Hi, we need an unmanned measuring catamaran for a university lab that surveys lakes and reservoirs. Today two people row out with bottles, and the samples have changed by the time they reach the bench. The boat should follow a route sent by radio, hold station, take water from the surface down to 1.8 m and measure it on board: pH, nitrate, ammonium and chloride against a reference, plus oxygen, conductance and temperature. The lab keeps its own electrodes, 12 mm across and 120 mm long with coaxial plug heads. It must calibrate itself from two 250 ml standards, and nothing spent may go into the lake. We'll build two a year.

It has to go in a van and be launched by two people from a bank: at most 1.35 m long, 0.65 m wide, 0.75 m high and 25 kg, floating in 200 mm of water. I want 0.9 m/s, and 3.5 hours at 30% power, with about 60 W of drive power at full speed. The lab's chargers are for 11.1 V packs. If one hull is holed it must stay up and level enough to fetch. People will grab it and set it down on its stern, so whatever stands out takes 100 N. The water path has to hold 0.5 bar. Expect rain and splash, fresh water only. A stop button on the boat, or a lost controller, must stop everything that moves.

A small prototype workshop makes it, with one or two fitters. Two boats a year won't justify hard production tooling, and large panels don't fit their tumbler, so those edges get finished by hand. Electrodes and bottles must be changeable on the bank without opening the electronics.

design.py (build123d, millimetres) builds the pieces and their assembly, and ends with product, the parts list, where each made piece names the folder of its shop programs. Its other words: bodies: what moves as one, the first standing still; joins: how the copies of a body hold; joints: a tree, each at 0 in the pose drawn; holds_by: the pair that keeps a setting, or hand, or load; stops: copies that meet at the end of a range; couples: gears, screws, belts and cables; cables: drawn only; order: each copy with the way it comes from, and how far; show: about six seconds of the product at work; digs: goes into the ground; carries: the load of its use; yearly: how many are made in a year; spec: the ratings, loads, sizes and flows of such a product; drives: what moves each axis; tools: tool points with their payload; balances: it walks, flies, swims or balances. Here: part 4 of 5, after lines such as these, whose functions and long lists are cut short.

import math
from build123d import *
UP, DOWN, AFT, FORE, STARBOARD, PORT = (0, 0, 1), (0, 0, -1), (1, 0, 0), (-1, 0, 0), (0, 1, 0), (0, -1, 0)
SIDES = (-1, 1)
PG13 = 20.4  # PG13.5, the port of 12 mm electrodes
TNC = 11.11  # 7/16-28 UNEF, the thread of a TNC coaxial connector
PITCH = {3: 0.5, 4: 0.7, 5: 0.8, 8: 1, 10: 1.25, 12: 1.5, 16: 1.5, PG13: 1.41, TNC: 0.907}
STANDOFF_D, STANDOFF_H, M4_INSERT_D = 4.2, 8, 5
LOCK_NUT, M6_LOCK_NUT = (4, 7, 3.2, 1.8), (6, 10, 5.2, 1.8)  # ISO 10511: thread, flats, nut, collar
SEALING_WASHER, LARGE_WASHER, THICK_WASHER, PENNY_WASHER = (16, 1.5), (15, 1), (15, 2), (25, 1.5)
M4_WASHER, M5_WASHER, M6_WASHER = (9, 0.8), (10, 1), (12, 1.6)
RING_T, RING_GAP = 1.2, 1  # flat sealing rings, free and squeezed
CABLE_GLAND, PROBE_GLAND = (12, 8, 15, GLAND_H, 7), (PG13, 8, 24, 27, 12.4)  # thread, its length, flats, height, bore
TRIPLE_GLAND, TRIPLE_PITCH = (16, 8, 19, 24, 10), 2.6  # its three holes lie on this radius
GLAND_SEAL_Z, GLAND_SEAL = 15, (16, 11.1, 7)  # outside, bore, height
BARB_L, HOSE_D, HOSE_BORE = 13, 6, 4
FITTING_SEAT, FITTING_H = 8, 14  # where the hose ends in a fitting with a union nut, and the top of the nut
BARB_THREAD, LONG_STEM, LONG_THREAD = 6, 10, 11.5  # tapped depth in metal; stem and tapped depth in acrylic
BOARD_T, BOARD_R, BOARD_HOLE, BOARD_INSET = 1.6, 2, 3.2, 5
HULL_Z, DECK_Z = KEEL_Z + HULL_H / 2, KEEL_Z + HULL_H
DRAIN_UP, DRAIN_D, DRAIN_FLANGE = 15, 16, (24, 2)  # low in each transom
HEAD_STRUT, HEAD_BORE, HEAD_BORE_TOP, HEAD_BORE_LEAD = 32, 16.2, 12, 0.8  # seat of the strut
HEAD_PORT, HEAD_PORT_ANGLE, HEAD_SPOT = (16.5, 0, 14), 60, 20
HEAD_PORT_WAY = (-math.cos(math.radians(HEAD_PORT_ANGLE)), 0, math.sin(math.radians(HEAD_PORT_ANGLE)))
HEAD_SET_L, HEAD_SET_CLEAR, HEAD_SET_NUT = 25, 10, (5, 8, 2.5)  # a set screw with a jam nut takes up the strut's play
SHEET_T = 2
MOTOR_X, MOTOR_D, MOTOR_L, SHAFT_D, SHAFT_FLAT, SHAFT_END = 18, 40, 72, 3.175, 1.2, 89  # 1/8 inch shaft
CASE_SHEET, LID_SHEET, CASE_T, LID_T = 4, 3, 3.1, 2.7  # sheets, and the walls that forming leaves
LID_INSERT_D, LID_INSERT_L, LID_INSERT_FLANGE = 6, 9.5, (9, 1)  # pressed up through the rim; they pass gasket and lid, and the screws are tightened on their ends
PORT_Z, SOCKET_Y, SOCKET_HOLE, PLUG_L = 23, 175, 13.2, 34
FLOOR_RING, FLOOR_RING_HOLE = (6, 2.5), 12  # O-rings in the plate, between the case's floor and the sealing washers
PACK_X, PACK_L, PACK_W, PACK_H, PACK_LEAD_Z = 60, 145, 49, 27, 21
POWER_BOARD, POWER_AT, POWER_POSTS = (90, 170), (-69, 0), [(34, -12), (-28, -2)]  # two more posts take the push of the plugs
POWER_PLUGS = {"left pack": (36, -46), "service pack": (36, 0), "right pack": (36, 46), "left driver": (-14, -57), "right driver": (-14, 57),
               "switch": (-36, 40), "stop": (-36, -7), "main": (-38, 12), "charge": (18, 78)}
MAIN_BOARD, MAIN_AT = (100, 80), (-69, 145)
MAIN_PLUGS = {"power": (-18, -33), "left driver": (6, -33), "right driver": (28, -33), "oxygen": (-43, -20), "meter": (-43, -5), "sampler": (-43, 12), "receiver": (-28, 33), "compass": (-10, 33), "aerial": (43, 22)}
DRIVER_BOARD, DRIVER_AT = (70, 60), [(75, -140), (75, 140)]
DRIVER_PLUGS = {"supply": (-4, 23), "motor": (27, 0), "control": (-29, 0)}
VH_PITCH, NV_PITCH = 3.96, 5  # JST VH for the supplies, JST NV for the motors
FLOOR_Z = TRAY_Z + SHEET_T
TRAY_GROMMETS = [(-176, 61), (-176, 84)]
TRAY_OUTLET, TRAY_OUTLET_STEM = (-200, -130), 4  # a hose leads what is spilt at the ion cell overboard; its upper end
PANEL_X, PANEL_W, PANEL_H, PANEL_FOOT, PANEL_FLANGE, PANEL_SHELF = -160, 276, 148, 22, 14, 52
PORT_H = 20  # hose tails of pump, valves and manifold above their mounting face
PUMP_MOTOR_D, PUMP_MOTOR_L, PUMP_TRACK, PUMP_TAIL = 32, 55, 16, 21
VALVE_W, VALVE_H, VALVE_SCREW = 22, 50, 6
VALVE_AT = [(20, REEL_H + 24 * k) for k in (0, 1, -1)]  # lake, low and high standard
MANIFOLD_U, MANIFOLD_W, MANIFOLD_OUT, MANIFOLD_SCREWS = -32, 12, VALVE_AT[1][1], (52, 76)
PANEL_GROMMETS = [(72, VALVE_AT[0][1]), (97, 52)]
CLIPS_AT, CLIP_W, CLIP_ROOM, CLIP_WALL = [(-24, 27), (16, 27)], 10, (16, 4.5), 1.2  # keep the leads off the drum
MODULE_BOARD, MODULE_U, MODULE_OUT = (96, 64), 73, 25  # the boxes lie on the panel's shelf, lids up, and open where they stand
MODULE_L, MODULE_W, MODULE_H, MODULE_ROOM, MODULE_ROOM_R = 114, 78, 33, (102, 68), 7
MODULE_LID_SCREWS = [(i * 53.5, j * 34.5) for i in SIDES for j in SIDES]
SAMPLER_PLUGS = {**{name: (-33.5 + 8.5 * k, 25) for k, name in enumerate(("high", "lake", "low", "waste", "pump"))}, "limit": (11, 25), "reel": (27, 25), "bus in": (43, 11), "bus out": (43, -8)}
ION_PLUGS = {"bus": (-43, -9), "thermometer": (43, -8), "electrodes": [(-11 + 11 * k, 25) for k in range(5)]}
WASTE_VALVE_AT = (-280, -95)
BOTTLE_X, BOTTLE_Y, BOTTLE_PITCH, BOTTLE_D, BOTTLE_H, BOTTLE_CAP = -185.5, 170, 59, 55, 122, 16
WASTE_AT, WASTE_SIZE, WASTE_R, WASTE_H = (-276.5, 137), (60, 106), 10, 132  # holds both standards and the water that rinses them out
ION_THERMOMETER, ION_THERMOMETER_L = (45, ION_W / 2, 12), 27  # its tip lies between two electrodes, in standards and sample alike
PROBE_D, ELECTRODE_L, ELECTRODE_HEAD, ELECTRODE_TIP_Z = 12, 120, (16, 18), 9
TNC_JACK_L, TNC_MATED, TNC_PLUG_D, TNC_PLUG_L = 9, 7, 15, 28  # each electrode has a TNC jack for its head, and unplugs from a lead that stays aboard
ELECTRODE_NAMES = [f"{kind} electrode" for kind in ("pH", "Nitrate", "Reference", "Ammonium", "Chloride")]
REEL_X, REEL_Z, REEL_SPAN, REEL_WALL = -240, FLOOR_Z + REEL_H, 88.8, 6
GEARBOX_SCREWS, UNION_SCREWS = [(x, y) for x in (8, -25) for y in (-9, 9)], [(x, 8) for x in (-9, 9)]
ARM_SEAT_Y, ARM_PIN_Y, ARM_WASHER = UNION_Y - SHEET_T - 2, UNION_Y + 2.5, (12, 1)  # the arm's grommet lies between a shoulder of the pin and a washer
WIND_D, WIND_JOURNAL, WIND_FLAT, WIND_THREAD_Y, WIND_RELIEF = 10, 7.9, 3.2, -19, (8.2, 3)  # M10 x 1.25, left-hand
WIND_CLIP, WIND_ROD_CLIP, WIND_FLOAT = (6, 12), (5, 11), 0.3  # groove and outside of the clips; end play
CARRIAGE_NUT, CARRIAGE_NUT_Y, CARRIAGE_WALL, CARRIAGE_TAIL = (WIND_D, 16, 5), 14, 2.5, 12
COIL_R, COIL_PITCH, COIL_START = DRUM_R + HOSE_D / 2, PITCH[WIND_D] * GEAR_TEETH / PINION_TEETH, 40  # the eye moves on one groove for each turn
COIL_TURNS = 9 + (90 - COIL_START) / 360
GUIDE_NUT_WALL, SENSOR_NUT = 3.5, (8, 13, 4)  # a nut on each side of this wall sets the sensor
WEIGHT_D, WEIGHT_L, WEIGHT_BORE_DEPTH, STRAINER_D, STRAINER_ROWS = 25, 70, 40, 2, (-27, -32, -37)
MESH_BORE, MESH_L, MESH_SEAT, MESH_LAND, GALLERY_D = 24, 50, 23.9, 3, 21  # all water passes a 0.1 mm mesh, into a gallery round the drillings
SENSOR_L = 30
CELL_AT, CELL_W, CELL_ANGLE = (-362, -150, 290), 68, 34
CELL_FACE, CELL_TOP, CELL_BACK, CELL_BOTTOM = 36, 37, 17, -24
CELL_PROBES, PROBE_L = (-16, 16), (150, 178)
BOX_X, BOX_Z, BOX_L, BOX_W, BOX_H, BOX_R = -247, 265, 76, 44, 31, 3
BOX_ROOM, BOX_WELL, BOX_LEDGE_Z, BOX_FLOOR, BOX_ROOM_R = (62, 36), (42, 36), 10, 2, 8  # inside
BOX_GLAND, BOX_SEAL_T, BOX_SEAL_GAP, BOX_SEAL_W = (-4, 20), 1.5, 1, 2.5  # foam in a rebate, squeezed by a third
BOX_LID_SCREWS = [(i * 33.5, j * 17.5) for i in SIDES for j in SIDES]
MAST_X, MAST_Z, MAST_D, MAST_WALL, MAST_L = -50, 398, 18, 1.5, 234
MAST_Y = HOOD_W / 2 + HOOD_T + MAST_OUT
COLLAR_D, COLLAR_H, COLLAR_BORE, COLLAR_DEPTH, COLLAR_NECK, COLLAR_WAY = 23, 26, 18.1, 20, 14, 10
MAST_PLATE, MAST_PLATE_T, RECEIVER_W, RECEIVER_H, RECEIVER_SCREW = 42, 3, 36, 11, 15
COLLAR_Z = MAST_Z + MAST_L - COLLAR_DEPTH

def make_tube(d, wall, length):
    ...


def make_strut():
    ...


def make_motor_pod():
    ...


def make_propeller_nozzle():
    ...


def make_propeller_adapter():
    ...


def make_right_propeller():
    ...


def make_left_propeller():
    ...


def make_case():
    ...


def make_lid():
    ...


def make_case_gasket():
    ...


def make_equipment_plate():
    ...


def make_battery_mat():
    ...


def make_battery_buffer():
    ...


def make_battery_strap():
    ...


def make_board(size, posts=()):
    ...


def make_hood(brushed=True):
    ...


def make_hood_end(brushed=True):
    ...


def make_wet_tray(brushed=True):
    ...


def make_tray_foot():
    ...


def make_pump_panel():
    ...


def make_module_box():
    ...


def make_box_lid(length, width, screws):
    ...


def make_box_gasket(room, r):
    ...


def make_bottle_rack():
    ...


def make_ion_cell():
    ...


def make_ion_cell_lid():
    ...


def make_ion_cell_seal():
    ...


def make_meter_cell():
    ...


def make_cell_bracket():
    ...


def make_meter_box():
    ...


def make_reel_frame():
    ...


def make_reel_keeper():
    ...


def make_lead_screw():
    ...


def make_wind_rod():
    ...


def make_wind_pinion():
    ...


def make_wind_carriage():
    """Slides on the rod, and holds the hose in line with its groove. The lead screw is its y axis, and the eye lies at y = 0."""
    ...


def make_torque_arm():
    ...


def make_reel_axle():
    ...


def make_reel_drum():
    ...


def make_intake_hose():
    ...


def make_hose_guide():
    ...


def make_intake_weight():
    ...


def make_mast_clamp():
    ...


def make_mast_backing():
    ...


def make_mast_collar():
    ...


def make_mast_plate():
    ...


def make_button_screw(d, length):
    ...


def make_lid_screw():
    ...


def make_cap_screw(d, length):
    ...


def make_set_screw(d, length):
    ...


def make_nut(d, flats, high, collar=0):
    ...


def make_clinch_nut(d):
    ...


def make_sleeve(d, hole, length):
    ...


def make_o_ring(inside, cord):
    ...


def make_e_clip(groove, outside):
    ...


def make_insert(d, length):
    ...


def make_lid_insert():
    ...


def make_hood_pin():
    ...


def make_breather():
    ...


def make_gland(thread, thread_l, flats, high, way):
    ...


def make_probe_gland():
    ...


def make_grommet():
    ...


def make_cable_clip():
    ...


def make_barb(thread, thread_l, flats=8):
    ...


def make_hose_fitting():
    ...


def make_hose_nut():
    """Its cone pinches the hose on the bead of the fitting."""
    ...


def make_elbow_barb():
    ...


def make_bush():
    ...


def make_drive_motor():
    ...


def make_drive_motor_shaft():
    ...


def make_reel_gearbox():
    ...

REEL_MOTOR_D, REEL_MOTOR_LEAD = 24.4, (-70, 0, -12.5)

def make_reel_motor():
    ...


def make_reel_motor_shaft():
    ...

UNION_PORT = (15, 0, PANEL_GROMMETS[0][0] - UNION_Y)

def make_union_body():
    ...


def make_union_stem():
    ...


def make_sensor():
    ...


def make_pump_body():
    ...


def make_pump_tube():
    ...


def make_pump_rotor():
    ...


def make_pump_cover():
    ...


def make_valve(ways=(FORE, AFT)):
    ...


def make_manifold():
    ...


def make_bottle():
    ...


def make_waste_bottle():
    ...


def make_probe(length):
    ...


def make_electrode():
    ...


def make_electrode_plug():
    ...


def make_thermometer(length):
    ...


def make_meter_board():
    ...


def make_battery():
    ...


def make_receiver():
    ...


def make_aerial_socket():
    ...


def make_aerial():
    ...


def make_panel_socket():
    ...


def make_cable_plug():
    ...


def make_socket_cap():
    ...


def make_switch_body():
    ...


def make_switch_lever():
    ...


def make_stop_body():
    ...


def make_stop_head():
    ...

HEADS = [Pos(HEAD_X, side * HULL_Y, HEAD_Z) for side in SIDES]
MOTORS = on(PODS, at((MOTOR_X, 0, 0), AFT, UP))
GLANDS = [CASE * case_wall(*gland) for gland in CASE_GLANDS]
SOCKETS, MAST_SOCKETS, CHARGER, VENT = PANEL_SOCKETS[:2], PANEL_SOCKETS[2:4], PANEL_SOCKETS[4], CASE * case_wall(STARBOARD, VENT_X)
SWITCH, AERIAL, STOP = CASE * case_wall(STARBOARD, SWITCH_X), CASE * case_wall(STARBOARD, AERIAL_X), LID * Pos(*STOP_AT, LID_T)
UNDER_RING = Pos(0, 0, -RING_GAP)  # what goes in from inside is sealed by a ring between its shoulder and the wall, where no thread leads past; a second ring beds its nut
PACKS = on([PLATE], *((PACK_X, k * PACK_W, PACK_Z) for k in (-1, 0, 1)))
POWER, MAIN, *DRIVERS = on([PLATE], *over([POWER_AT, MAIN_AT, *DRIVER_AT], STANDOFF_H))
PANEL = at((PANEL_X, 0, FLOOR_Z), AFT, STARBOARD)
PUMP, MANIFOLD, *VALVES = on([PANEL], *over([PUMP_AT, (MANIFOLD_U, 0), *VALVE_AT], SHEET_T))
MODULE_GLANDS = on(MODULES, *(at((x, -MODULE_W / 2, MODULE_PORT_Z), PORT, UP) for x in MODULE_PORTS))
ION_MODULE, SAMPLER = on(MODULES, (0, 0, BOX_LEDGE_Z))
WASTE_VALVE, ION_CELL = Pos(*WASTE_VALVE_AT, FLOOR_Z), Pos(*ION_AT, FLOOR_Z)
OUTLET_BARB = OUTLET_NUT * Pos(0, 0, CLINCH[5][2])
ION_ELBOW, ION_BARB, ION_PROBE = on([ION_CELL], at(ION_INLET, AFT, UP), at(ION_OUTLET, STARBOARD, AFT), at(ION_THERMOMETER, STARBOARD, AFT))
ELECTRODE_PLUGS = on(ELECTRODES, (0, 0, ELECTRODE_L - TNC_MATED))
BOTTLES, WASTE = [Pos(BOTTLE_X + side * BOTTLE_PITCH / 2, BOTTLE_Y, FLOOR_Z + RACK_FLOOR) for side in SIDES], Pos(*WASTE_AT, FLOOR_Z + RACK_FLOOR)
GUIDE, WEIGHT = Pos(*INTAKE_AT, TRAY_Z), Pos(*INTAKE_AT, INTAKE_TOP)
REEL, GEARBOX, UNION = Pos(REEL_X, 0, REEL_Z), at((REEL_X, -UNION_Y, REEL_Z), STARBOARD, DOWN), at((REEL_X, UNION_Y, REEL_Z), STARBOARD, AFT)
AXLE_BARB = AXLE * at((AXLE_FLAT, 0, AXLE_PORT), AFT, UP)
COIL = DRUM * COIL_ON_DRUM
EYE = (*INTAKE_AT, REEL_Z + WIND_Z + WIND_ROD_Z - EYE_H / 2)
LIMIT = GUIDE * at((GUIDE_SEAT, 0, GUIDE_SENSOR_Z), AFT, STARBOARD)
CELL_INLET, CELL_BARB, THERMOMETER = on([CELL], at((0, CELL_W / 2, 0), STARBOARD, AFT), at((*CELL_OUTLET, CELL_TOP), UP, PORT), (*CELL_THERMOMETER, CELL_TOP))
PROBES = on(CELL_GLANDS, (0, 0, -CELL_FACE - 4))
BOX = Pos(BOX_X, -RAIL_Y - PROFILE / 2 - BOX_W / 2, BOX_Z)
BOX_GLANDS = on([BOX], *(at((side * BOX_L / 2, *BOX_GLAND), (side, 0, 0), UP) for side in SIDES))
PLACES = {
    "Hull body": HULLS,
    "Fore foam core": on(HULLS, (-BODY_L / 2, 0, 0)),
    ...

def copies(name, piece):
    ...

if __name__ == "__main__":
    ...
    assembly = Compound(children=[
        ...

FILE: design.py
        *copies("Head gland", make_gland(*CABLE_GLAND)),  # Head gland
        *copies("Head pin screw", make_button_screw(6, 40)),  # Head pin screw
        *copies("Head pin washer", make_sleeve(M6_WASHER[0], 6.4, M6_WASHER[1])),  # Head pin washer
        *copies("Head pin nut", make_nut(*M6_LOCK_NUT)),  # Head pin nut
        *copies("Head set screw", make_set_screw(5, HEAD_SET_L)),  # Head set screw
        *copies("Head set nut", make_nut(*HEAD_SET_NUT)),  # Head set nut
        *copies("Strut", make_strut()),  # Strut
        *copies("Motor pod", make_motor_pod()),  # Motor pod
        *copies("Propeller nozzle", make_propeller_nozzle()),  # Propeller nozzle
        *copies("Pod insert", make_insert(4, 6)),  # Pod insert
        *copies("Pod pin screw", make_button_screw(4, 12)),  # Pod pin screw
        *copies("Pod pinch screw", make_button_screw(4, 20)),  # Pod pinch screw
        *copies("Pod pinch nut", make_nut(*LOCK_NUT)),  # Pod pinch nut
        *copies("Drive motor", make_drive_motor()),  # Drive motor
        *copies("Drive motor shaft", make_drive_motor_shaft()),  # Drive motor shaft
        *copies("Propeller adapter", make_propeller_adapter()),  # Propeller adapter
        *copies("Adapter set screw", make_set_screw(3, 4)),  # Adapter set screw
        *copies("Left propeller", make_left_propeller()),  # Left propeller
        *copies("Right propeller", make_right_propeller()),  # Right propeller
        *copies("Propeller nut", make_nut(*LOCK_NUT)),  # Propeller nut
        *copies("Case", make_case()),  # Case
        *copies("Case gasket", make_case_gasket()),  # Case gasket
        *copies("Lid", make_lid()),  # Lid
        *copies("Lid screw", make_lid_screw()),  # Lid screw
        *copies("Lid insert", make_lid_insert()),  # Lid insert
        *copies("Equipment plate", make_equipment_plate()),  # Equipment plate
        *copies("Plate standoff", make_sleeve(STANDOFF_D, 3, STANDOFF_H)),  # Plate standoff
        *copies("Floor ring", make_o_ring(*FLOOR_RING)),  # Floor ring
        *copies("Sealing washer", make_sleeve(SEALING_WASHER[0], 5.1, SEALING_WASHER[1])),  # Sealing washer
        *copies("Case screw", make_button_screw(5, 12)),  # Case screw
        *copies("Battery mat", make_battery_mat()),  # Battery mat
        *copies("Battery buffer", make_battery_buffer()),  # Battery buffer
        *copies("Battery", make_battery()),  # Battery
        *copies("Battery strap", make_battery_strap()),  # Battery strap
        *copies("Strap screw", make_button_screw(3, 6)),  # Strap screw
        *copies("Power board", make_board(POWER_BOARD, POWER_POSTS)),  # Power board
        *copies("Main board", make_board(MAIN_BOARD)),  # Main board
        *copies("Driver board", make_board(DRIVER_BOARD)),  # Driver board
        *copies("Case board screw", make_button_screw(3, 6)),  # Case board screw
        *copies("Gland ring", make_sleeve(16, 12, RING_T)),  # Gland ring
        *copies("Case gland", make_gland(*CABLE_GLAND)),  # Case gland
        *copies("Breather", make_breather()),  # Breather
        *copies("Gland locknut", make_nut(12, 18, 5)),  # Gland locknut
        *copies("Socket ring", make_sleeve(19, 13, RING_T)),  # Socket ring
        *copies("Motor socket", make_panel_socket()),  # Motor socket
        *copies("Motor socket nut", make_nut(13, 17, 3)),  # Motor socket nut
        *copies("Motor plug", make_cable_plug()),  # Motor plug
        *copies("Mast socket", make_panel_socket()),  # Mast socket
        *copies("Mast plug", make_cable_plug()),  # Mast plug
        *copies("Charging socket", make_panel_socket()),  # Charging socket
        *copies("Charging cap", make_socket_cap()),  # Charging cap
        *copies("Socket nut", make_nut(13, 17, 3)),  # Socket nut
        *copies("Main switch", make_switch_body()),  # Main switch
        *copies("Main switch lever", make_switch_lever()),  # Main switch lever
        *copies("Main switch nut", make_nut(12, 14, 2.5)),  # Main switch nut
        *copies("Aerial socket", make_aerial_socket()),  # Aerial socket
        *copies("Aerial ring", make_sleeve(9, 6.35, RING_T)),  # Aerial ring
        *copies("Aerial socket nut", make_nut(6.35, 8, 2)),  # Aerial socket nut
        *copies("Aerial", make_aerial()),  # Aerial
        *copies("Stop button ring", make_sleeve(20, 16, RING_T)),  # Stop button ring
        *copies("Stop button", make_stop_body()),  # Stop button
        *copies("Stop button head", make_stop_head()),  # Stop button head
        *copies("Stop button nut", make_nut(16, 19, 4)),  # Stop button nut
        *copies("Wet tray", make_wet_tray()),  # Wet tray
        *copies("Tray nut", make_clinch_nut(4)),  # Tray nut
        *copies("Hood bolt nut", make_clinch_nut(5)),  # Hood bolt nut
        *copies("Tray outlet nut", make_clinch_nut(5)),  # Tray outlet nut
        *copies("Tray outlet", make_barb(5, TRAY_OUTLET_STEM)),  # Tray outlet
        *copies("Tray grommet", make_grommet()),  # Tray grommet
        *copies("Tray foot", make_tray_foot()),  # Tray foot
        *copies("Foot screw", make_button_screw(5, 40)),  # Foot screw
        *copies("Pump panel", make_pump_panel()),  # Pump panel
        *copies("Pump nut", make_clinch_nut(3)),  # Pump nut
        *copies("Panel grommet", make_grommet()),  # Panel grommet
        *copies("Cable clip", make_cable_clip()),  # Cable clip
        *copies("Panel nut", make_clinch_nut(4)),  # Panel nut
        *copies("Panel screw", make_button_screw(4, 8)),  # Panel screw
        *copies("Pump", make_pump_body()),  # Pump
        *copies("Pump tube", make_pump_tube()),  # Pump tube
        *copies("Pump rotor", make_pump_rotor()),  # Pump rotor
        *copies("Pump cover", make_pump_cover()),  # Pump cover
        *copies("Pump screw", make_button_screw(3, 8)),  # Pump screw
        *copies("Selector valve", make_valve()),  # Selector valve
        *copies("Manifold", make_manifold()),  # Manifold
        *copies("Valve screw", make_button_screw(3, 6)),  # Valve screw
        *copies("Waste valve", make_valve((FORE, AFT, PORT))),  # Waste valve
        *copies("Waste valve screw", make_button_screw(3, 6)),  # Waste valve screw
        *copies("Ion board", make_board(MODULE_BOARD)),  # Ion board
        *copies("Sampler board", make_board(MODULE_BOARD)),  # Sampler board
        *copies("Module screw", make_button_screw(3, 6)),  # Module screw
        *copies("Module box", make_module_box()),  # Module box
        *copies("Module box screw", make_button_screw(3, 6)),  # Module box screw
        *copies("Module gland", make_gland(*TRIPLE_GLAND)),  # Module gland
        *copies("Module gasket", make_box_gasket(MODULE_ROOM, MODULE_ROOM_R)),  # Module gasket
        *copies("Module lid", make_box_lid(MODULE_L, MODULE_W, MODULE_LID_SCREWS)),  # Module lid
        *copies("Module lid screw", make_button_screw(3, 6)),  # Module lid screw
        *copies("Ion cell", make_ion_cell()),  # Ion cell
        *copies("Ion cell seal", make_ion_cell_seal()),  # Ion cell seal
        *copies("Ion cell lid", make_ion_cell_lid()),  # Ion cell lid
        *copies("Ion cell washer", make_sleeve(M4_WASHER[0], 4.3, M4_WASHER[1])),  # Ion cell washer
        *copies("Ion cell screw", make_cap_screw(4, 45)),  # Ion cell screw
        *copies("Ion cell inlet", make_elbow_barb()),  # Ion cell inlet
        *copies("Ion cell outlet", make_barb(5, LONG_STEM)),  # Ion cell outlet
        *copies("Ion thermometer", make_thermometer(ION_THERMOMETER_L)),  # Ion thermometer
        *copies("Electrode gland", make_probe_gland()),  # Electrode gland
        *copies("Electrode seal", make_sleeve(*GLAND_SEAL)),  # Electrode seal
        *copies("pH electrode", make_electrode()),  # pH electrode
        *copies("Nitrate electrode", make_electrode()),  # Nitrate electrode
        *copies("Reference electrode", make_electrode()),  # Reference electrode
        *copies("Ammonium electrode", make_electrode()),  # Ammonium electrode
        *copies("Chloride electrode", make_electrode()),  # Chloride electrode
        *copies("Electrode plug", make_electrode_plug()),  # Electrode plug
        *copies("Bottle rack", make_bottle_rack()),  # Bottle rack
        *copies("Rack screw", make_button_screw(4, 8)),  # Rack screw
        *copies("Bottle", make_bottle()),  # Bottle
        *copies("Waste bottle", make_waste_bottle()),  # Waste bottle
        *copies("Reel frame", make_reel_frame()),  # Reel frame
        *copies("Reel frame screw", make_button_screw(4, 12)),  # Reel frame screw
        *copies("Reel bush", make_bush()),  # Reel bush
        *copies("Reel keeper", make_reel_keeper()),  # Reel keeper
        *copies("Keeper insert", make_insert(4, 6)),  # Keeper insert
        *copies("Keeper screw", make_button_screw(4, 8)),  # Keeper screw
        *copies("Torque arm", make_torque_arm()),  # Torque arm
        *copies("Arm grommet", make_grommet()),  # Arm grommet
        *copies("Pin insert", make_insert(4, 6)),  # Pin insert
        *copies("Pin washer", make_sleeve(ARM_WASHER[0], 4.3, ARM_WASHER[1])),  # Pin washer
        *copies("Pin screw", make_button_screw(4, 6)),  # Pin screw
        *copies("Arm screw", make_button_screw(3, 6)),  # Arm screw
        *copies("Reel gearbox", make_reel_gearbox()),  # Reel gearbox
        *copies("Reel motor", make_reel_motor()),  # Reel motor
        *copies("Reel motor shaft", make_reel_motor_shaft()),  # Reel motor shaft
        *copies("Reel axle", make_reel_axle()),  # Reel axle
        *copies("Axle set screw", make_set_screw(3, 5)),  # Axle set screw
        *copies("Axle barb", make_hose_fitting()),  # Axle barb
        *copies("Hose nut", make_hose_nut()),  # Hose nut
        *copies("Reel drum", make_reel_drum()),  # Reel drum
        *copies("Drum screw", make_button_screw(5, 12)),  # Drum screw
        *copies("Intake hose", make_intake_hose()),  # Intake hose
        *copies("Union", make_union_body()),  # Union
        *copies("Union stem", make_union_stem()),  # Union stem
        *copies("Lead screw", make_lead_screw()),  # Lead screw
        *copies("Lead screw clip", make_e_clip(*WIND_CLIP)),  # Lead screw clip
        *copies("Wind pinion", make_wind_pinion()),  # Wind pinion
        *copies("Wind rod", make_wind_rod()),  # Wind rod
        *copies("Wind rod clip", make_e_clip(*WIND_ROD_CLIP)),  # Wind rod clip
        *copies("Wind carriage", make_wind_carriage()),  # Wind carriage
        *copies("Carriage nut", make_nut(*CARRIAGE_NUT)),  # Carriage nut
        *copies("Limit sensor", make_sensor()),  # Limit sensor
        *copies("Sensor nut", make_nut(*SENSOR_NUT)),  # Sensor nut
        *copies("Hose guide", make_hose_guide()),  # Hose guide
        *copies("Guide insert", make_insert(4, 6)),  # Guide insert
        *copies("Guide screw", make_button_screw(4, 8)),  # Guide screw
        *copies("Intake weight", make_intake_weight()),  # Intake weight
        *copies("Intake barb", make_hose_fitting()),  # Intake barb
        *copies("Intake mesh", make_sleeve(WEIGHT_D, MESH_BORE, MESH_L)),  # Intake mesh
        *copies("Mesh washer", make_sleeve(PENNY_WASHER[0], 5.3, PENNY_WASHER[1])),  # Mesh washer
        *copies("Mesh screw", make_button_screw(5, 10)),  # Mesh screw
        *copies("Hood", make_hood()),  # Hood
        *copies("Hood end", make_hood_end()),  # Hood end
        *copies("Hood pin", make_hood_pin()),  # Hood pin
        *copies("Hood washer", make_sleeve(LARGE_WASHER[0], 5.3, LARGE_WASHER[1])),  # Hood washer
        *copies("Hood bolt", make_button_screw(5, 8)),  # Hood bolt
        *copies("Mast backing", make_mast_backing()),  # Mast backing
        *copies("Backing screw", make_button_screw(4, 6)),  # Backing screw
        *copies("Mast clamp", make_mast_clamp()),  # Mast clamp
        *copies("Clamp screw", make_button_screw(5, 16)),  # Clamp screw
        *copies("Clamp pinch screw", make_button_screw(4, 20)),  # Clamp pinch screw
        *copies("Clamp pinch nut", make_nut(*LOCK_NUT)),  # Clamp pinch nut
        *copies("Mast", make_tube(MAST_D, MAST_WALL, MAST_L)),  # Mast
        *copies("Mast collar", make_mast_collar()),  # Mast collar
        *copies("Mast plate", make_mast_plate()),  # Mast plate
        *copies("Receiver", make_receiver()),  # Receiver
        *copies("Receiver screw", make_button_screw(3, 8)),  # Receiver screw
        *copies("Meter cell", make_meter_cell()),  # Meter cell
        *copies("Cell bracket", make_cell_bracket()),  # Cell bracket
        *copies("Cell screw", make_button_screw(4, 14)),  # Cell screw
        *copies("Cell bracket screw", make_button_screw(5, 10)),  # Cell bracket screw
        *copies("Probe gland", make_probe_gland()),  # Probe gland
        *copies("Probe seal", make_sleeve(*GLAND_SEAL)),  # Probe seal
        *copies("Oxygen probe", make_probe(PROBE_L[0])),  # Oxygen probe
        *copies("Conductance probe", make_probe(PROBE_L[1])),  # Conductance probe
        *copies("Thermometer", make_thermometer(CELL_TOP)),  # Thermometer
        *copies("Meter cell inlet", make_barb(PG13, 8, 24)),  # Meter cell inlet
        *copies("Meter cell outlet", make_elbow_barb()),  # Meter cell outlet
        *copies("Meter box", make_meter_box()),  # Meter box
        *copies("Meter box screw", make_button_screw(5, 10)),  # Meter box screw
        *copies("Twin gland", make_gland(*CABLE_GLAND)),  # Twin gland
        *copies("Meter box gland", make_gland(*CABLE_GLAND)),  # Meter box gland
        *copies("Meter board", make_meter_board()),  # Meter board
        *copies("Meter board screw", make_button_screw(3, 6)),  # Meter board screw
        *copies("Meter box gasket", make_box_gasket(BOX_ROOM, BOX_ROOM_R)),  # Meter box gasket
        *copies("Meter box lid", make_box_lid(BOX_L, BOX_W, BOX_LID_SCREWS)),  # Meter box lid
        *copies("Meter lid screw", make_button_screw(3, 6)),  # Meter lid screw
    ])


# Cables and hoses

def point(place, x=0, y=0, z=0):
    return (place * Pos(x, y, z)).position


def plug(board, spot, lift=0):
    return point(board, *spot, BOARD_T + lift)


def cable(d, finish, *corners, body="boat"):
    """A cable along straight runs from corner to corner, bent at a radius of three diameters."""
    line = [Vector(corner) for corner in corners]
    ways = [(b - a).normalized() for a, b in zip(line, line[1:])]
    marks = [(line[0], ways[0])]
    for corner, a, b in zip(line[1:], ways, ways[1:]):
        back = 3 * d * math.tan(math.radians(a.get_angle(b)) / 2)
        marks += [(corner - a * back, a), (corner + b * back, b)]
    marks.append((line[-1], ways[-1]))
    kept = [mark for mark, later in zip(marks, marks[1:]) if (later[0] - mark[0]).length > 1] + marks[-1:]
    return {"d": d, "finish": finish, "through": [[body, list(p), list(way)] for p, way in kept]}


def pair(d, *corners, apart=(0, VH_PITCH, 0)):
    return [cable(d, colour, *(Vector(corner) + Vector(apart) * side / 2 for corner in corners)) for colour, side in (("red plastic", -1), ("black plastic", 1))]


def hose(*corners):
    return cable(HOSE_D, "white rubber", *corners)


def bridge(start, end, lift):
    """Up from one board's plug, across, and down into another's."""
    return plug(*start), plug(*start, lift), plug(*end, lift), plug(*end)


def through(gland, outside=38, inside=26):
    return point(gland, z=outside), point(gland, z=-inside)


def down_to(spot, z=322):
    """The end of a run over the boards, into a plug of the main board."""
    foot = plug(MAIN, MAIN_PLUGS[spot])
    return (foot.X, foot.Y, z), foot


def gland_hole(gland, hole, z):
    """A point on the axis of one of the three holes of a module's gland: 0 to starboard, 1 above, 2 below."""
    return point(gland * Rot(0, 0, 90 - 120 * hole), TRIPLE_PITCH, 0, z)


def into(board, spot, gland, hole, out=13):
    """The end of a run: from ahead of a module's gland, through it, across the board and into a plug."""
    return gland_hole(gland, hole, TRIPLE_GLAND[3] + out), gland_hole(gland, hole, -12), plug(board, spot, 16), plug(board, spot)


def up_to(*entry):
    """The same, for a lead that comes from below."""
    end = into(*entry)
    return Vector(end[0].X, end[0].Y, FLOOR_Z + PANEL_H), *end


def tail(place, x=0, y=0, z=0, way=UP, out=22):
    """The root of a hose tail, and a corner in front of it."""
    return point(place, x, y, z), point(place, *(Vector(x, y, z) + Vector(way) * out))


def valve_tail(valve, way, out=24):
    return tail(valve, way[0] * VALVE_W / 2, way[1] * VALVE_W / 2, PORT_H, way, out)


def bottle_tail(bottle, out, high=BOTTLE_H):
    return tail(bottle, z=high + BOTTLE_CAP, out=out)


def power_leads():
    leads = []
    for pack, name in zip(PACKS, ("left pack", "service pack", "right pack")):
        start, foot = point(pack, -PACK_L / 2, 0, PACK_LEAD_Z), plug(POWER, POWER_PLUGS[name])
        leads += pair(2.2, start, (foot.X, foot.Y, start.Z), foot)
    for driver, name, socket, head, motor in zip(DRIVERS, ("left driver", "right driver"), SOCKETS, HEADS, MOTORS):
        leads += pair(2.2, *bridge((POWER, POWER_PLUGS[name]), (driver, DRIVER_PLUGS["supply"]), 21))
        leads += pair(2.2, plug(driver, DRIVER_PLUGS["motor"]), plug(driver, DRIVER_PLUGS["motor"], 22), point(socket, z=-28), point(socket, z=RING_GAP - 12), apart=(0, NV_PITCH, 0))
        port = Vector(HEAD_PORT)
        leads.append(cable(5, "black rubber", point(socket, z=RING_GAP + PLUG_L), point(socket, z=PLUG_L + 18), point(head, *(port + Vector(HEAD_PORT_WAY) * 44)), point(head, *port),
                           point(head, HEAD_STRUT, 0, -10), point(motor, z=-MOTOR_X), point(motor)))
    switch, stop = POWER_PLUGS["switch"], POWER_PLUGS["stop"]
    leads += pair(1.6, plug(POWER, switch), plug(POWER, switch, 34), point(SWITCH, -4.75, 5, -88), point(SWITCH, -4.75, -5.25, -58), point(SWITCH * UNDER_RING, -4.75, -5.25, -CASE_T - 28), apart=(9.5, 0, 0))
    for colour, side in (("red plastic", -1), ("black plastic", 1)):  # a loop that lets the lid be laid aside
        start, tag = plug(POWER, (stop[0] + 1.25 * side, stop[1])), point(STOP, 4 * side, -3.5, RING_GAP - 32)
        leads.append(cable(1.6, colour, start, (start.X, start.Y, 312), (tag.X, -46, 312), (tag.X, -130, 312), (tag.X, -130, 296), (tag.X, -10, 296), tag))
    charge = POWER_PLUGS["charge"]
    leads.append(cable(4, "black plastic", point(CHARGER, z=RING_GAP - 12), point(CHARGER, z=-22), (122, 176, 307), (122, 100, 307), plug(POWER, charge, 14), plug(POWER, charge)))
    first, rise, fall, last = bridge((POWER, POWER_PLUGS["main"]), (MAIN, MAIN_PLUGS["power"]), 19)
    return leads + [cable(4, "grey plastic", first, rise, (16, 42, rise.Z), fall, last)]


def signal_leads():
    (oxygen, meter, sampler), (receiver, compass) = GLANDS, MAST_SOCKETS
    mast = [[(MAST_X + x, MAST_Y, z) for z in (COLLAR_Z + COLLAR_H + MAST_PLATE_T, MAST_Z - 26)] for x in (-2.2, 2.2)]
    meter_board = [point(BOX, side * 14, BOX_GLAND[0], BOX_LEDGE_Z + BOARD_T) for side in SIDES]
    return [
        *(cable(3, "grey plastic", *bridge((MAIN, MAIN_PLUGS[name]), (driver, DRIVER_PLUGS["control"]), 26)) for driver, name in zip(DRIVERS, ("left driver", "right driver"))),
        cable(2.5, "black plastic", plug(MAIN, MAIN_PLUGS["aerial"]), plug(MAIN, MAIN_PLUGS["aerial"], 27), point(AERIAL, 40, 6, -30), point(AERIAL, z=-26), point(AERIAL * UNDER_RING, z=-CASE_T - 8)),
        cable(4, "black rubber", *mast[0], (-76, 198, 335), point(receiver, z=PLUG_L + 17), point(receiver, z=RING_GAP + PLUG_L)),
        cable(4, "black rubber", *mast[1], (-22, 266, 342), point(compass, z=PLUG_L + 16), point(compass, z=RING_GAP + PLUG_L)),
        cable(3, "grey plastic", point(receiver, z=RING_GAP - 12), point(receiver, z=-22), (16, 178, 320), *down_to("receiver", 320)),
        cable(3, "grey plastic", point(compass, z=RING_GAP - 12), point(compass, z=-24), (36, 192, 320), *down_to("compass", 320)),
        cable(4, "red plastic", point(PROBES[0], z=PROBE_L[0]), point(PROBES[0], z=PROBE_L[0] + 24), (-508, -172, 358), (-459, -186, 317), (-410, -196, 300), (-362, -202, 291), (-313, -236, 264),
              (-260, -266, 243), (-202, -270, 236), (-150, -262, 256), (-105, -232, 268), (-85, -196, 296), *through(oxygen, 36, 24), (16, -150, 322), (34, 90, 322), *down_to("oxygen")),
        cable(3, "grey plastic", point(PROBES[1], z=PROBE_L[1]), point(PROBES[1], z=PROBE_L[1] + 22), (-541, -138, 384), (-538, -143, 358), (-521, -152, 332), (-481, -170, 305), (-425, -200, 291), (-345, -234, 285),
              *(p + (0, 1.7, 0) for p in through(BOX_GLANDS[0], 32, 12)), meter_board[0]),
        cable(3, "grey plastic", point(THERMOMETER, z=16), point(THERMOMETER, z=29), (-350, -196, 340), (-338, -240, 296), *(p + (0, -1.7, 0) for p in through(BOX_GLANDS[0], 32, 12)), meter_board[0] + (2, -8, 0)),
        cable(4, "white plastic", meter_board[1], *through(BOX_GLANDS[1], 40, 12)[::-1], (-128, -214, 290), (-100, -158, 294), *through(meter, 36, 20), (30, -120, 322), (46, 110, 322), *down_to("meter")),
        cable(4, "grey plastic", *up_to(SAMPLER, SAMPLER_PLUGS["bus in"], MODULE_GLANDS[5], 1, 19)[::-1], (*TRAY_GROMMETS[0], 405), (*TRAY_GROMMETS[0], 296), *through(sampler, 40, 18), (6, 132, 320), *down_to("sampler", 320)),
    ]


def clipped(start, lift, rise, name, gland, hole):
    """The end of a run along the pump panel, through its clips, up the panel and into a plug of the sampler board."""
    x, z = PANEL_X - CLIP_WALL - CLIP_ROOM[1] / 2, FLOOR_Z + CLIPS_AT[0][1] + lift
    return (x, start, z), (x, rise, z), (x, rise, 430), *up_to(SAMPLER, SAMPLER_PLUGS[name], gland, hole)

def sampler_leads():
    ion_bus, *coaxial, valves, sensors, bus = MODULE_GLANDS
    pump, motor, leads = point(PUMP, z=-PUMP_MOTOR_L - SHEET_T), point(GEARBOX, *REEL_MOTOR_LEAD) + (REEL_MOTOR_D / 2, 0, 0), []
    for valve, name, hole, step in zip(VALVES, ("lake", "low", "high"), (1, 2, 0), (0, 1, -1)):
        entry, end = point(PANEL, *PANEL_GROMMETS[1], VALVE_H + 12) + (0, 0, 2.6 * step), into(SAMPLER, SAMPLER_PLUGS[name], valves, hole, 13 - 4 * step)
        leads.append(cable(2.5, "black plastic", point(valve, z=VALVE_H), point(valve, z=VALVE_H + 10), entry, (end[0].X, entry.Y, entry.Z), *end))
    probe = point(ION_PROBE, z=27)
    leads += [
        cable(4, "grey plastic", *into(ION_MODULE, ION_PLUGS["bus"], ion_bus, 2)[::-1], *into(SAMPLER, SAMPLER_PLUGS["bus out"], bus, 2)),
        cable(4, "black plastic", motor, motor + (16, 0, 0), (-208, -66, 372), *clipped(-66, 4, 52, "reel", bus, 0)),
        cable(3, "black plastic", pump, pump + (-11, 0, 0), (pump.X - 11, -80, 342), *clipped(-80, -0.5, 82, "pump", sensors, 2)),
        cable(2.5, "black plastic", point(WASTE_VALVE, z=VALVE_H), point(WASTE_VALVE, z=VALVE_H + 12), (-280, -76, 377), (-266, -76, 335), *clipped(-76, -4.5, 86, "waste", sensors, 0)),
        cable(3, "grey plastic", point(LIMIT, z=SENSOR_L), point(LIMIT, z=SENSOR_L + 40), (*TRAY_GROMMETS[1], 289), (*TRAY_GROMMETS[1], 405), *up_to(SAMPLER, SAMPLER_PLUGS["limit"], sensors, 1, 18)),
        cable(3, "grey plastic", point(ION_PROBE, z=16), probe, (-222, probe.Y, probe.Z), (-222, probe.Y, 380), *up_to(ION_MODULE, ION_PLUGS["thermometer"], coaxial[1], 2, 10)),
    ]
    for head, spot, gland, hole, out in zip(ELECTRODE_PLUGS, ION_PLUGS["electrodes"], (0, 0, 0, 1, 1), (0, 1, 2, 0, 1), (70, 56, 30, 17, 11)):
        top, end = point(head, z=TNC_PLUG_L), into(ION_MODULE, spot, coaxial[gland], hole, out)
        leads.append(cable(3, "black plastic", top, (top.X, top.Y, end[0].Z), (end[0].X, -130, end[0].Z), *end))
    return leads


def hoses():
    pump_in, pump_out = (tail(PUMP, side * PUMP_TRACK, PUMP_TAIL, PORT_H, STARBOARD, 33) for side in (1, -1))
    manifold = [point(MANIFOLD, MANIFOLD_W / 2, v, PORT_H) for _, v in VALVE_AT]
    coil_end = point(COIL * Rot(0, 0, 360 * COIL_TURNS), COIL_R, 0, COIL_PITCH * COIL_TURNS)
    start, turn = point(COIL, COIL_R), math.radians(90 + COIL_START)
    bend = (REEL_X - start.X) / (1 - math.cos(turn))  # radius on which the hose swings from the axle onto the drum
    knee = Vector(REEL_X, start.Y, start.Z - bend * math.sin(turn))
    root = [(point(AXLE_BARB, z=FITTING_SEAT), UP), (knee, UP), (knee + (-bend, 0, bend), FORE), (start, COIL.y_axis.direction)]
    return [
        {"d": HOSE_D, "finish": "white rubber", "through": [["carriage", list(coil_end), DOWN], ["carriage", EYE, DOWN], ["intake", list(point(WEIGHT, z=FITTING_SEAT)), DOWN]]},
        {"d": HOSE_D, "finish": "white rubber", "through": [["reel", list(spot), list(way)] for spot, way in root]},
        hose(point(UNION, *UNION_PORT), *valve_tail(VALVES[0], AFT, 41)[::-1]),
        hose(*bottle_tail(BOTTLES[0], 42), (-98, BOTTLE_Y + 12, 498), (-98, BOTTLE_Y - 10, 355), *valve_tail(VALVES[2], AFT, 52)[::-1]),
        hose(*bottle_tail(BOTTLES[1], 31), (-112, BOTTLE_Y - 14, 487), (-112, BOTTLE_Y - 24, 403), *valve_tail(VALVES[1], AFT, 52)[::-1]),
        *(hose(valve_tail(valve, FORE)[0], end) for valve, end in zip(VALVES, manifold)),
        hose(point(MANIFOLD, -MANIFOLD_W / 2, MANIFOLD_OUT, PORT_H), *pump_in[::-1]),
        hose(*pump_out, *tail(ION_ELBOW, 4, 0, 7, AFT, 76)[::-1]),
        hose(point(ION_BARB, z=4), valve_tail(WASTE_VALVE, PORT)[0]),
        hose(*valve_tail(WASTE_VALVE, AFT, 32), (-241, WASTE_VALVE_AT[1], 497), *bottle_tail(WASTE, 31, WASTE_H)[::-1]),
        hose(*valve_tail(WASTE_VALVE, FORE, 34), (CELL_AT[0], -70, 332), *tail(CELL_INLET, z=4, out=42)[::-1]),
        hose(*tail(CELL_BARB, 4, 0, 7, AFT, 34), (-382, -252, 290), (-380, -264, DECK_Z - 6), (-440, -264, DECK_Z - 66)),  # overboard
        hose(point(OUTLET_BARB, z=4), (*TRAY_OUTLET, DECK_Z + 6), (TRAY_OUTLET[0], -265, DECK_Z + 6), (-305, -264, DECK_Z - 66)),
    ]


# The product

def every(*names):
    return [f"{name}-{k + 1}" for name in names for k in range(len(PLACES[name]))]


def some(name, *numbers):
    return [f"{name}-{k}" for k in numbers]


def joined(first, second, how):
    """Joins between the copies of two pieces; the copies of the second are shared out evenly."""
    many, few = every(first), every(second)
    return [[copy, few[k * len(few) // len(many)], how] for k, copy in enumerate(many)]


def put(what, way=None, travel=60):
    what = every(what) if isinstance(what, str) else what
    return {"put": what, "from": list(way), "travel": travel} if way else {"put": what}


def screw_in(name, travel=50, numbers=None):
    """Steps that bring the copies of a piece in along their own axes, those that point the same way together."""
    ways = {}
    for k in numbers or range(1, len(PLACES[name]) + 1):
        ways.setdefault(tuple(round(v, 4) + 0.0 for v in PLACES[name][k - 1].z_axis.direction), []).append(f"{name}-{k}")
    return [put(names, way, travel) for way, names in ways.items()]


def led_in(what, place, *moves):
    """A way in of several moves, given along the axes of a place."""
    return {"put": what, "path": [list(point(place, *move) - place.position) for move in moves]}


def group(name, steps, way=None, travel=60):
    return [{"group": name, "steps": steps}, put([f"@{name}"], way, travel)]


def made(folder, material, finish, **more):
    return {"folder": folder, "material": material, "finish": finish, **more}


def unit(name, material, finish, grams, *threads, **more):
    return {"bought": name, "material": material, "finish": finish, "grams": grams, **({"threads": list(threads)} if threads else {}), **more}


def thread(d, start, end, male=False, spot=(0, 0), pitch=None):
    return {"male": male, "d": d, "pitch": pitch or PITCH[d], "from": [*spot, start], "to": [*spot, end]}


def standard(name, *pieces, finish="stainless steel"):
    return {piece: {"bought": name, "finish": finish} for piece in pieces}


def cable_gland(finish, takes="for cable to 7 mm"):
    return unit(f"nylon cable gland M12 x 1.5, thread 8 long, {takes}, IP68", "PA6", finish, 3.9, thread(12, 0, -8, True))


def panel_socket(poles, finish):
    return unit(f"circular panel socket M13, keyed, {poles}, IP68", "PA6", finish, 6, thread(13, 0, -12, True, pitch=1), thread(13, 2.5, 11, True, pitch=1))


def cable_plug(poles):
    return unit(f"circular cable plug M13, keyed, {poles}, IP68", "PA6", "black plastic", 10, thread(13, 3.5, 11, pitch=1))


SHEET, EXTRUDED, ALLOY, ACETAL, STAINLESS = "aluminium 5052-H32", "aluminium 6063-T6", "aluminium 6061-T6", "acetal (POM)", "stainless steel 316"
DRIVE_MOTOR = "sealed brushed cartridge motor 12 V 20 W, 4000 rpm, IP68, with lip seal and lead"
WORM_MOTOR = "sealed self-locking worm gear motor 12 V 7 W, 10 rpm, 1 N m, 6 mm shaft, IP65, with quadrature encoder and lead"
PERISTALTIC_PUMP = "peristaltic pump with gear motor 12 V 5 W, 200 rpm, 200 ml/min, IP65, with lead"
ROTARY_UNION = "rotary union M5, hose 4 mm, with lip seal"
STOP_BUTTON = "sealed emergency stop button, 16 mm hole, latching, 2 NC 3 A, IP65"
TOGGLE = "sealed toggle switch M12, DPST, 10 A, IP67"
PG_GLAND = "compression gland PG13.5 for 12 mm electrodes, with O-ring, IP68"
HOSE_FITTING = "hose fitting M5 with union nut, for hose 4 x 6, straight, brass, with seal"
DRAIN = "transom drain, nylon, socket 16 with flange 24, screw plug M12 x 1.5 with O-ring"

PIECES = {
    "Hull body": made("hull_body", "PVC", "white plastic"),
    "Fore foam core": made("fore_foam_core", "foam", "light blue plastic"),
    "Aft foam core": made("aft_foam_core", "foam", "light blue plastic"),
    "Strut well": made("strut_well", "PVC", "white plastic"),
    "Well flange": made("well_flange", "PVC", "white plastic"),
    "Bow cap": made("bow_cap", "PA12", "black paint"),
    "Stern cap": made("stern_cap", "PA12", "black paint"),
    "Hull pad": made("hull_pad", EXTRUDED, "aluminium"),
    "Drive pad": made("drive_pad", "PVC", "#a39a94 plastic"),
    "Cross member": made("cross_member", EXTRUDED, "aluminium"),
    "Rail": made("rail", EXTRUDED, "aluminium"),
    "Rail bracket": made("rail_bracket", EXTRUDED, "aluminium"),
    "Drive head": made("drive_head", ACETAL, "black plastic"),
    "Head bracket": made("head_bracket", SHEET, "white paint"),
    "Strut": made("strut", ALLOY, "aluminium"),
    "Motor pod": made("motor_pod", "PA12", "black plastic"),
    "Propeller nozzle": made("propeller_nozzle", "PA12", "black plastic"),
    "Propeller adapter": made("propeller_adapter", "brass C360", "brass"),
    "Left propeller": made("left_propeller", "PA12", "black plastic"),
    "Right propeller": made("right_propeller", "PA12", "black plastic"),
    "Case": made("case", "ASA", "#14151c plastic"),
    "Case gasket": made("case_gasket", "foam", "black rubber"),
    "Lid": made("lid", "ASA", "white plastic"),
    "Equipment plate": made("equipment_plate", SHEET, "aluminium"),
    "Battery mat": made("battery_mat", "foam", "black rubber"),
    "Battery buffer": made("battery_buffer", "foam", "black rubber"),
    "Battery strap": made("battery_strap", SHEET, "aluminium"),
    "Power board": made("power_board", "FR4", "green"),
    "Main board": made("main_board", "FR4", "green"),
    "Driver board": made("driver_board", "FR4", "green"),
    "Ion board": made("ion_board", "FR4", "green"),
    "Sampler board": made("sampler_board", "FR4", "green"),
    "Wet tray": made("wet_tray", SHEET, "aluminium"),
    "Tray foot": made("tray_foot", ACETAL, "black plastic"),
    "Pump panel": made("pump_panel", SHEET, "aluminium"),
    "Module box": made("module_box", ALLOY, "aluminium"),
    "Module gasket": made("module_gasket", "foam", "black rubber"),
    "Module lid": made("module_lid", SHEET, "aluminium"),
    "Ion cell": made("ion_cell", "acrylic", "clear"),
    "Ion cell lid": made("ion_cell_lid", "acrylic", "clear"),
    "Bottle rack": made("bottle_rack", "PA12", "white plastic"),
    "Reel frame": made("reel_frame", "PA12", "white plastic"),
    "Reel keeper": made("reel_keeper", "PA12", "white plastic"),
    "Torque arm": made("torque_arm", SHEET, "aluminium"),
    "Reel axle": made("reel_axle", STAINLESS, "stainless steel"),
    "Reel drum": made("reel_drum", "PA12", "white plastic"),
    "Lead screw": made("lead_screw", STAINLESS, "stainless steel"),
    "Wind rod": made("wind_rod", STAINLESS, "stainless steel"),
    "Wind pinion": made("wind_pinion", "PA12", "white plastic"),
    "Wind carriage": made("wind_carriage", "PA12", "black plastic"),
    "Hose guide": made("hose_guide", "PA12", "black plastic"),
    "Intake weight": made("intake_weight", STAINLESS, "stainless steel"),
    "Hood": made("hood", SHEET, "#0d0e14 paint"),
    "Hood end": made("hood_end", SHEET, "#0d0e14 paint"),
    "Mast backing": made("mast_backing", ALLOY, "aluminium"),
    "Mast clamp": made("mast_clamp", ALLOY, "black paint"),
    "Mast": made("mast", ALLOY, "white paint"),
    "Mast collar": made("mast_collar", "PVC", "#b01e28 plastic"),
    "Mast plate": made("mast_plate", "PVC", "white plastic"),
    "Meter cell": made("meter_cell", "acrylic", "clear"),
    "Cell bracket": made("cell_bracket", EXTRUDED, "aluminium"),
    "Meter box": made("meter_box", ALLOY, "light grey paint"),
    "Meter box gasket": made("meter_box_gasket", "foam", "black rubber"),
    "Meter box lid": made("meter_box_lid", SHEET, "light grey paint"),

    "Drive motor": unit(DRIVE_MOTOR, "PP", "black plastic", 260),
    "Drive motor shaft": unit(DRIVE_MOTOR, STAINLESS, "stainless steel", 5),
    "Reel gearbox": unit(WORM_MOTOR, "zinc", "zinc", 95, *(thread(3, 0, -5, spot=spot) for spot in GEARBOX_SCREWS)),
    "Reel motor": unit(WORM_MOTOR, "steel", "zinc steel", 70),
    "Reel motor shaft": unit(WORM_MOTOR, "steel", "steel", 8.6),
    "Pump": unit(PERISTALTIC_PUMP, "PA6", "dark grey plastic", 190),
    "Pump tube": unit(PERISTALTIC_PUMP, "silicone", "white rubber", 4),
    "Pump rotor": unit(PERISTALTIC_PUMP, ACETAL, "blue plastic", 12),
    "Pump cover": unit(PERISTALTIC_PUMP, "PC", "clear", 5),
    # Valves, manifold, union and receiver have brass inserts for their screws, which are drawn as plain threads
    "Selector valve": unit("solenoid diaphragm valve 2/2, normally closed, 12 V 2.5 W, IP65, with lead, hose 4 mm", "PP", "black plastic", 70, *(thread(3, 0, 6, spot=(side * VALVE_SCREW, 0)) for side in SIDES)),
    "Waste valve": unit("solenoid diaphragm valve 3/2, 12 V 2.5 W, IP65, with lead, hose 4 mm", "PP", "black plastic", 75, *(thread(3, 0, 6, spot=(side * VALVE_SCREW, 0)) for side in SIDES)),
    "Manifold": unit("manifold, three ports into one, hose 4 mm", "PP", "white plastic", 26, *(thread(3, 0, 6, spot=(0, v)) for v in MANIFOLD_SCREWS)),
    "Union": unit(ROTARY_UNION, ACETAL, "white plastic", 16, *(thread(3, 0, 6, spot=spot) for spot in UNION_SCREWS)),
    "Union stem": unit(ROTARY_UNION, STAINLESS, "stainless steel", 9, thread(5, 0, -4.5, True)),
    "Intake hose": unit("polyether polyurethane hose 4 x 6, 95 Shore A, 3.1 m", "TPE", "white rubber", 56, flexible=True),
    "Bottle": unit("reagent bottle 250 ml, vented cap with dip tube and hose tail", "HDPE", "white plastic", 36),
    "Waste bottle": unit("rectangular bottle 750 ml, vented cap with hose tail", "HDPE", "white plastic", 72),
    "Reel bush": unit("flanged plain bush 14 x 16 x 6, flange 22, plastic", ACETAL, "dark grey plastic", 0.65),
    "Carriage nut": unit("thin nut M10 x 1.25, left-hand, brass", "brass", "brass", 6, thread(WIND_D, 0, CARRIAGE_NUT[2])),
    "Intake mesh": unit("strainer screen tube 25 x 50, stainless wire cloth of 0.1 mm on a backing mesh", STAINLESS, "stainless steel", 6),
    "Limit sensor": unit("inductive sensor M8 x 1, range 3 mm, 6 to 30 V, NPN open collector, IP67", "brass", "nickel", 10, thread(8, 0, SENSOR_L, True)),
    **{name: unit(f"{name}, 12 mm, with TNC plug head", "PC", "dark blue plastic", 45, thread(TNC, ELECTRODE_L - TNC_JACK_L, ELECTRODE_L, True)) for name in ELECTRODE_NAMES},
    "Electrode plug": unit("TNC plug on a low-noise coaxial lead 3 mm, IP67", "brass", "nickel", 12, thread(TNC, 0, TNC_MATED)),
    "Oxygen probe": unit("galvanic oxygen probe, 12 mm, with lead", "PC", "black plastic", 55),
    "Conductance probe": unit("conductance probe, 12 mm, with lead", "PC", "black plastic", 60),
    "Thermometer": unit("single-wire digital thermometer M8 x 1, with seal and lead", STAINLESS, "stainless steel", 14, thread(8, 0, -16, True)),
    "Ion thermometer": unit("single-wire digital thermometer M8 x 1, short stem, insulated from its sheath, with seal and lead", STAINLESS, "stainless steel", 13, thread(8, 0, -16, True)),
    "Meter board": unit("conductance and temperature meter module 12 V 0.3 W, isolated RS-485", "FR4", "green", 14),
    "Receiver": unit("satellite receiver with compass and gyro, 5 V 0.4 W, IP67", "ASA", "white plastic", 28, *(thread(3, 0, 6, spot=(side * RECEIVER_SCREW, 0)) for side in SIDES)),
    "Battery": unit("lithium-polymer pack 11.1 V 5 Ah, 20 A, with balancing protection board and thermistor cut-out", "PVC", "blue plastic", 420),
    "Aerial": unit("whip aerial 868 MHz, elbow, SMA", "TPE", "black plastic", 20, thread(6.35, 3.5, 9, pitch=0.706)),
    "Aerial socket": unit("SMA bulkhead socket, long thread, with lead, IP67", "brass", "gold", 5, thread(6.35, -CASE_T, 10, True, pitch=0.706)),
    "Aerial socket nut": unit("nut 1/4-36 of an SMA socket", "brass", "gold", 0.5, thread(6.35, 0, 2, pitch=0.706)),
    "Motor socket": panel_socket("2 poles, 13 A", "#c8764a plastic"),
    "Mast socket": panel_socket("4 poles, 5 A", "black plastic"),
    "Charging socket": panel_socket("6 poles, 5 A", "black plastic"),
    **dict.fromkeys(("Motor socket nut", "Socket nut"), unit("panel nut M13 x 1", "PA6", "black plastic", 1, thread(13, 0, 3, pitch=1))),
    "Motor plug": cable_plug("2 poles, 13 A"),
    "Mast plug": cable_plug("4 poles, 5 A"),
    "Charging cap": unit("screw cap for a circular socket M13, with seal, IP68", "PA6", "black plastic", 2, thread(13, 3.5, 11, pitch=1)),
    "Breather": unit("breather M12 x 1.5 with membrane, and a relief cap that opens at 0.1 bar, IP68", "PA6", "black plastic", 3, thread(12, 0, -10, True)),
    "Drain socket": unit(DRAIN, "PA6", "black plastic", 1.6, thread(12, DRAIN_FLANGE[1], -8)),
    "Drain plug": unit(DRAIN, "PA6", "black plastic", 1.9, thread(12, 0, -9, True)),
    "Deck vent": unit("self-adhesive vent membrane, 19 across, IP67", "PET", "white plastic", 0.1),
    "Main switch": unit(TOGGLE, "PA6", "black plastic", 24, thread(12, 0, 12, True, pitch=1)),
    "Main switch lever": unit(TOGGLE, "brass", "nickel", 5),
    "Main switch nut": unit("panel nut M12 x 1", "brass", "nickel", 1.3, thread(12, 0, 2.5, pitch=1)),
    "Stop button": unit(STOP_BUTTON, "PA6", "black plastic", 12, thread(16, 0, -9.5, True, pitch=1)),
    "Stop button head": unit(STOP_BUTTON, "PC", "#8c1c24 plastic", 8),
    "Stop button nut": unit("panel nut M16 x 1", "PA6", "black plastic", 1, thread(16, 0, 4, pitch=1)),
    "Gland ring": unit("flat sealing ring for M12, EPDM", "rubber EPDM", "black rubber", 0.12),
    "Socket ring": unit("flat sealing ring for M13, EPDM", "rubber EPDM", "black rubber", 0.2),
    "Aerial ring": unit("flat sealing ring for an SMA socket, EPDM", "rubber EPDM", "black rubber", 0.05),
    "Stop button ring": unit("flat sealing ring for M16, EPDM", "rubber EPDM", "black rubber", 0.16),
    "Head gland": cable_gland("white plastic"),
    "Case gland": cable_gland("black plastic"),
    "Meter box gland": cable_gland("light grey plastic", "with O-ring, for cable to 7 mm"),
    "Twin gland": cable_gland("light grey plastic", "with O-ring and an insert for two 3 mm cables"),
    "Module gland": unit("nylon cable gland M16 x 1.5, thread 8 long, with O-ring, three-hole insert for cables to 4 mm and blanking pins, IP68", "PA6", "light grey plastic", 6.5, thread(16, 0, -8, True)),
    "Gland locknut": unit("gland locknut M12 x 1.5, nylon", "PA6", "black plastic", 1, thread(12, 0, 5)),
    **dict.fromkeys(("Electrode gland", "Probe gland"), unit(PG_GLAND, "PA6", "grey plastic", 9, thread(PG13, 0, -8, True))),
    **dict.fromkeys(("Electrode seal", "Probe seal"), unit(PG_GLAND, "rubber EPDM", "black rubber", 0.8)),
    **dict.fromkeys(("Axle barb", "Intake barb"), unit(HOSE_FITTING, "brass", "nickel", 3.5, thread(5, 0, -4.5, True), thread(7, 4, FITTING_SEAT, True, pitch=0.75))),
    "Hose nut": unit(HOSE_FITTING, "brass", "nickel", 2.5, thread(7, 4.5, FITTING_SEAT + 1, pitch=0.75)),
    "Tray outlet": unit("barb fitting M5, hose 4 mm, with seal", "PP", "white plastic", 0.4, thread(5, 0, -TRAY_OUTLET_STEM, True)),
    "Ion cell outlet": unit("barb fitting M5, long thread, hose 4 mm, with seal", "PP", "white plastic", 0.5, thread(5, 0, -LONG_STEM, True)),
    **dict.fromkeys(("Ion cell inlet", "Meter cell outlet"), unit("swivel elbow barb fitting M5, long thread, hose 4 mm, with seal", "PP", "white plastic", 1, thread(5, 0, -LONG_STEM, True))),
    "Meter cell inlet": unit("barb fitting PG13.5, hose 4 mm, with seal", "PP", "grey plastic", 5, thread(PG13, 0, -8, True)),
    **dict.fromkeys(("Tray grommet", "Panel grommet", "Arm grommet"), unit("push-in rubber grommet, hole 12, bore 8, for 2 mm sheet", "rubber", "black rubber", 0.8, flexible=True)),
    "Cable clip": unit("self-adhesive locking cable clip, 16 x 4.5, nylon", "PA6", "white plastic", 0.6),
    "Black end cap": unit("screw-on end cap for profile 20", "PA6", "black plastic", 1.6),
    "Bright end cap": unit("screw-on end cap for profile 20, aluminium", "aluminium", "aluminium", 4),
    "Slot nut": unit("hammer nut for profile 20, slot 6, M5, steel", "steel", "zinc steel", 1, thread(5, 1.3, -3.1)),
    "Sealing washer": unit("sealing washer M5, outside 16, stainless with bonded EPDM", "stainless steel 304", "stainless steel", 1.5),
    "Lid insert": unit("headed threaded insert M4, knurled, 6 x 9.5, head 9", "brass", "nickel", 1.7, thread(4, LID_INSERT_FLANGE[1], -LID_INSERT_L)),
    "Lid screw": unit("flanged button head screw M4 x 10, flange 9.4, stainless", "stainless steel 304", "stainless steel", 1.7, thread(4, 0, -10, True)),
    "Hood pin": unit("flangeless weld pin 5 x 6, aluminium, for capacitor discharge", SHEET, "#0d0e14 paint", 0.3),
    "Pad washer": unit("thick washer DIN7349 M5, 15 x 2, stainless", "stainless steel 304", "stainless steel", 2.4),
    "Ion cell seal": unit("O-ring 99 x 2, silicone, laid in an oblong groove", "silicone", "white rubber", 1.2),
    **standard("ORING 6x2.5", "Floor ring", finish="black rubber"),
    **standard("ISO7089 M4", "Ion cell washer"),
    **standard("ISO7089 M5", "Rail washer"),
    "Hood washer": unit("large washer ISO7093 M5, 15 x 1, stainless", "stainless steel 304", "stainless steel", 1.2),
    "Pin washer": unit("large washer ISO7093 M4, 12 x 1, stainless", "stainless steel 304", "stainless steel", 0.8),
    "Mesh washer": unit("penny washer M5, 25 x 1.5, stainless", STAINLESS, "stainless steel", 5.6),
    # Set screws, pin screws and the screws of hull pads, drives, reel, intake and mast go in with thread lock, unless they have a lock nut or a jam nut
    **standard("ISO7380 M3x6", "Strap screw", "Case board screw", "Valve screw", "Waste valve screw", "Module screw", "Module box screw", "Module lid screw", "Arm screw", "Meter board screw", "Meter lid screw"),
    **standard("ISO7380 M3x8", "Pump screw", "Receiver screw"),
    **standard("ISO7380 M4x6", "Head bracket screw", "Backing screw", "Pin screw"),
    **standard("ISO7380 M4x8", "Panel screw", "Rack screw", "Guide screw", "Keeper screw"),
    **standard("ISO7380 M4x10", "Head screw"),
    **standard("ISO7380 M4x12", "Pod pin screw", "Reel frame screw"),
    **standard("ISO7380 M4x14", "Cell screw"),
    **standard("ISO7380 M4x20", "Pod pinch screw", "Clamp pinch screw"),
    **standard("ISO4762 M4x45", "Ion cell screw"),
    **standard("ISO7380 M5x8", "Rail screw", "Hood bolt"),
    **standard("ISO7380 M5x10", "End screw", "Meter box screw", "Cell bracket screw", "Mesh screw"),
    **standard("ISO7380 M5x12", "Case screw", "Drum screw"),
    **standard("ISO7380 M5x16", "Clamp screw"),
    **standard("ISO4026 M5x25", "Head set screw", finish="brass"),
    **standard("ISO4035 M5", "Head set nut", finish="brass"),
    **standard("ISO7380 M5x30", "Pad screw"),
    **standard("ISO7380 M5x40", "Foot screw"),
    **standard("ISO7380 M6x40", "Head pin screw", finish="blackened stainless steel"),
    **standard("ISO7089 M6", "Head pin washer"),
    **standard("ISO7040 M6", "Head pin nut"),
    **standard("ISO4026 M3x5", "Axle set screw"),
    **standard("ISO4026 M3x4", "Adapter set screw"),
    **standard("ISO10511 M4", "Pod pinch nut", "Propeller nut", "Clamp pinch nut"),
    **standard("ISO4035 M8x1", "Sensor nut"),
    **standard("DIN6799 5", "Wind rod clip"),
    **standard("DIN6799 6", "Lead screw clip"),
    **standard("CLINCH M3", "Pump nut"),
    **standard("CLINCH M4", "Tray nut", "Panel nut"),
    **standard("CLINCH M5", "Hood bolt nut", "Tray outlet nut"),
    **standard("STANDOFF M3x8", "Plate standoff"),
    **standard("INSERT M4x6", "Drive pad insert", "Pod insert", "Guide insert", "Keeper insert", "Pin insert", finish="brass"),
}
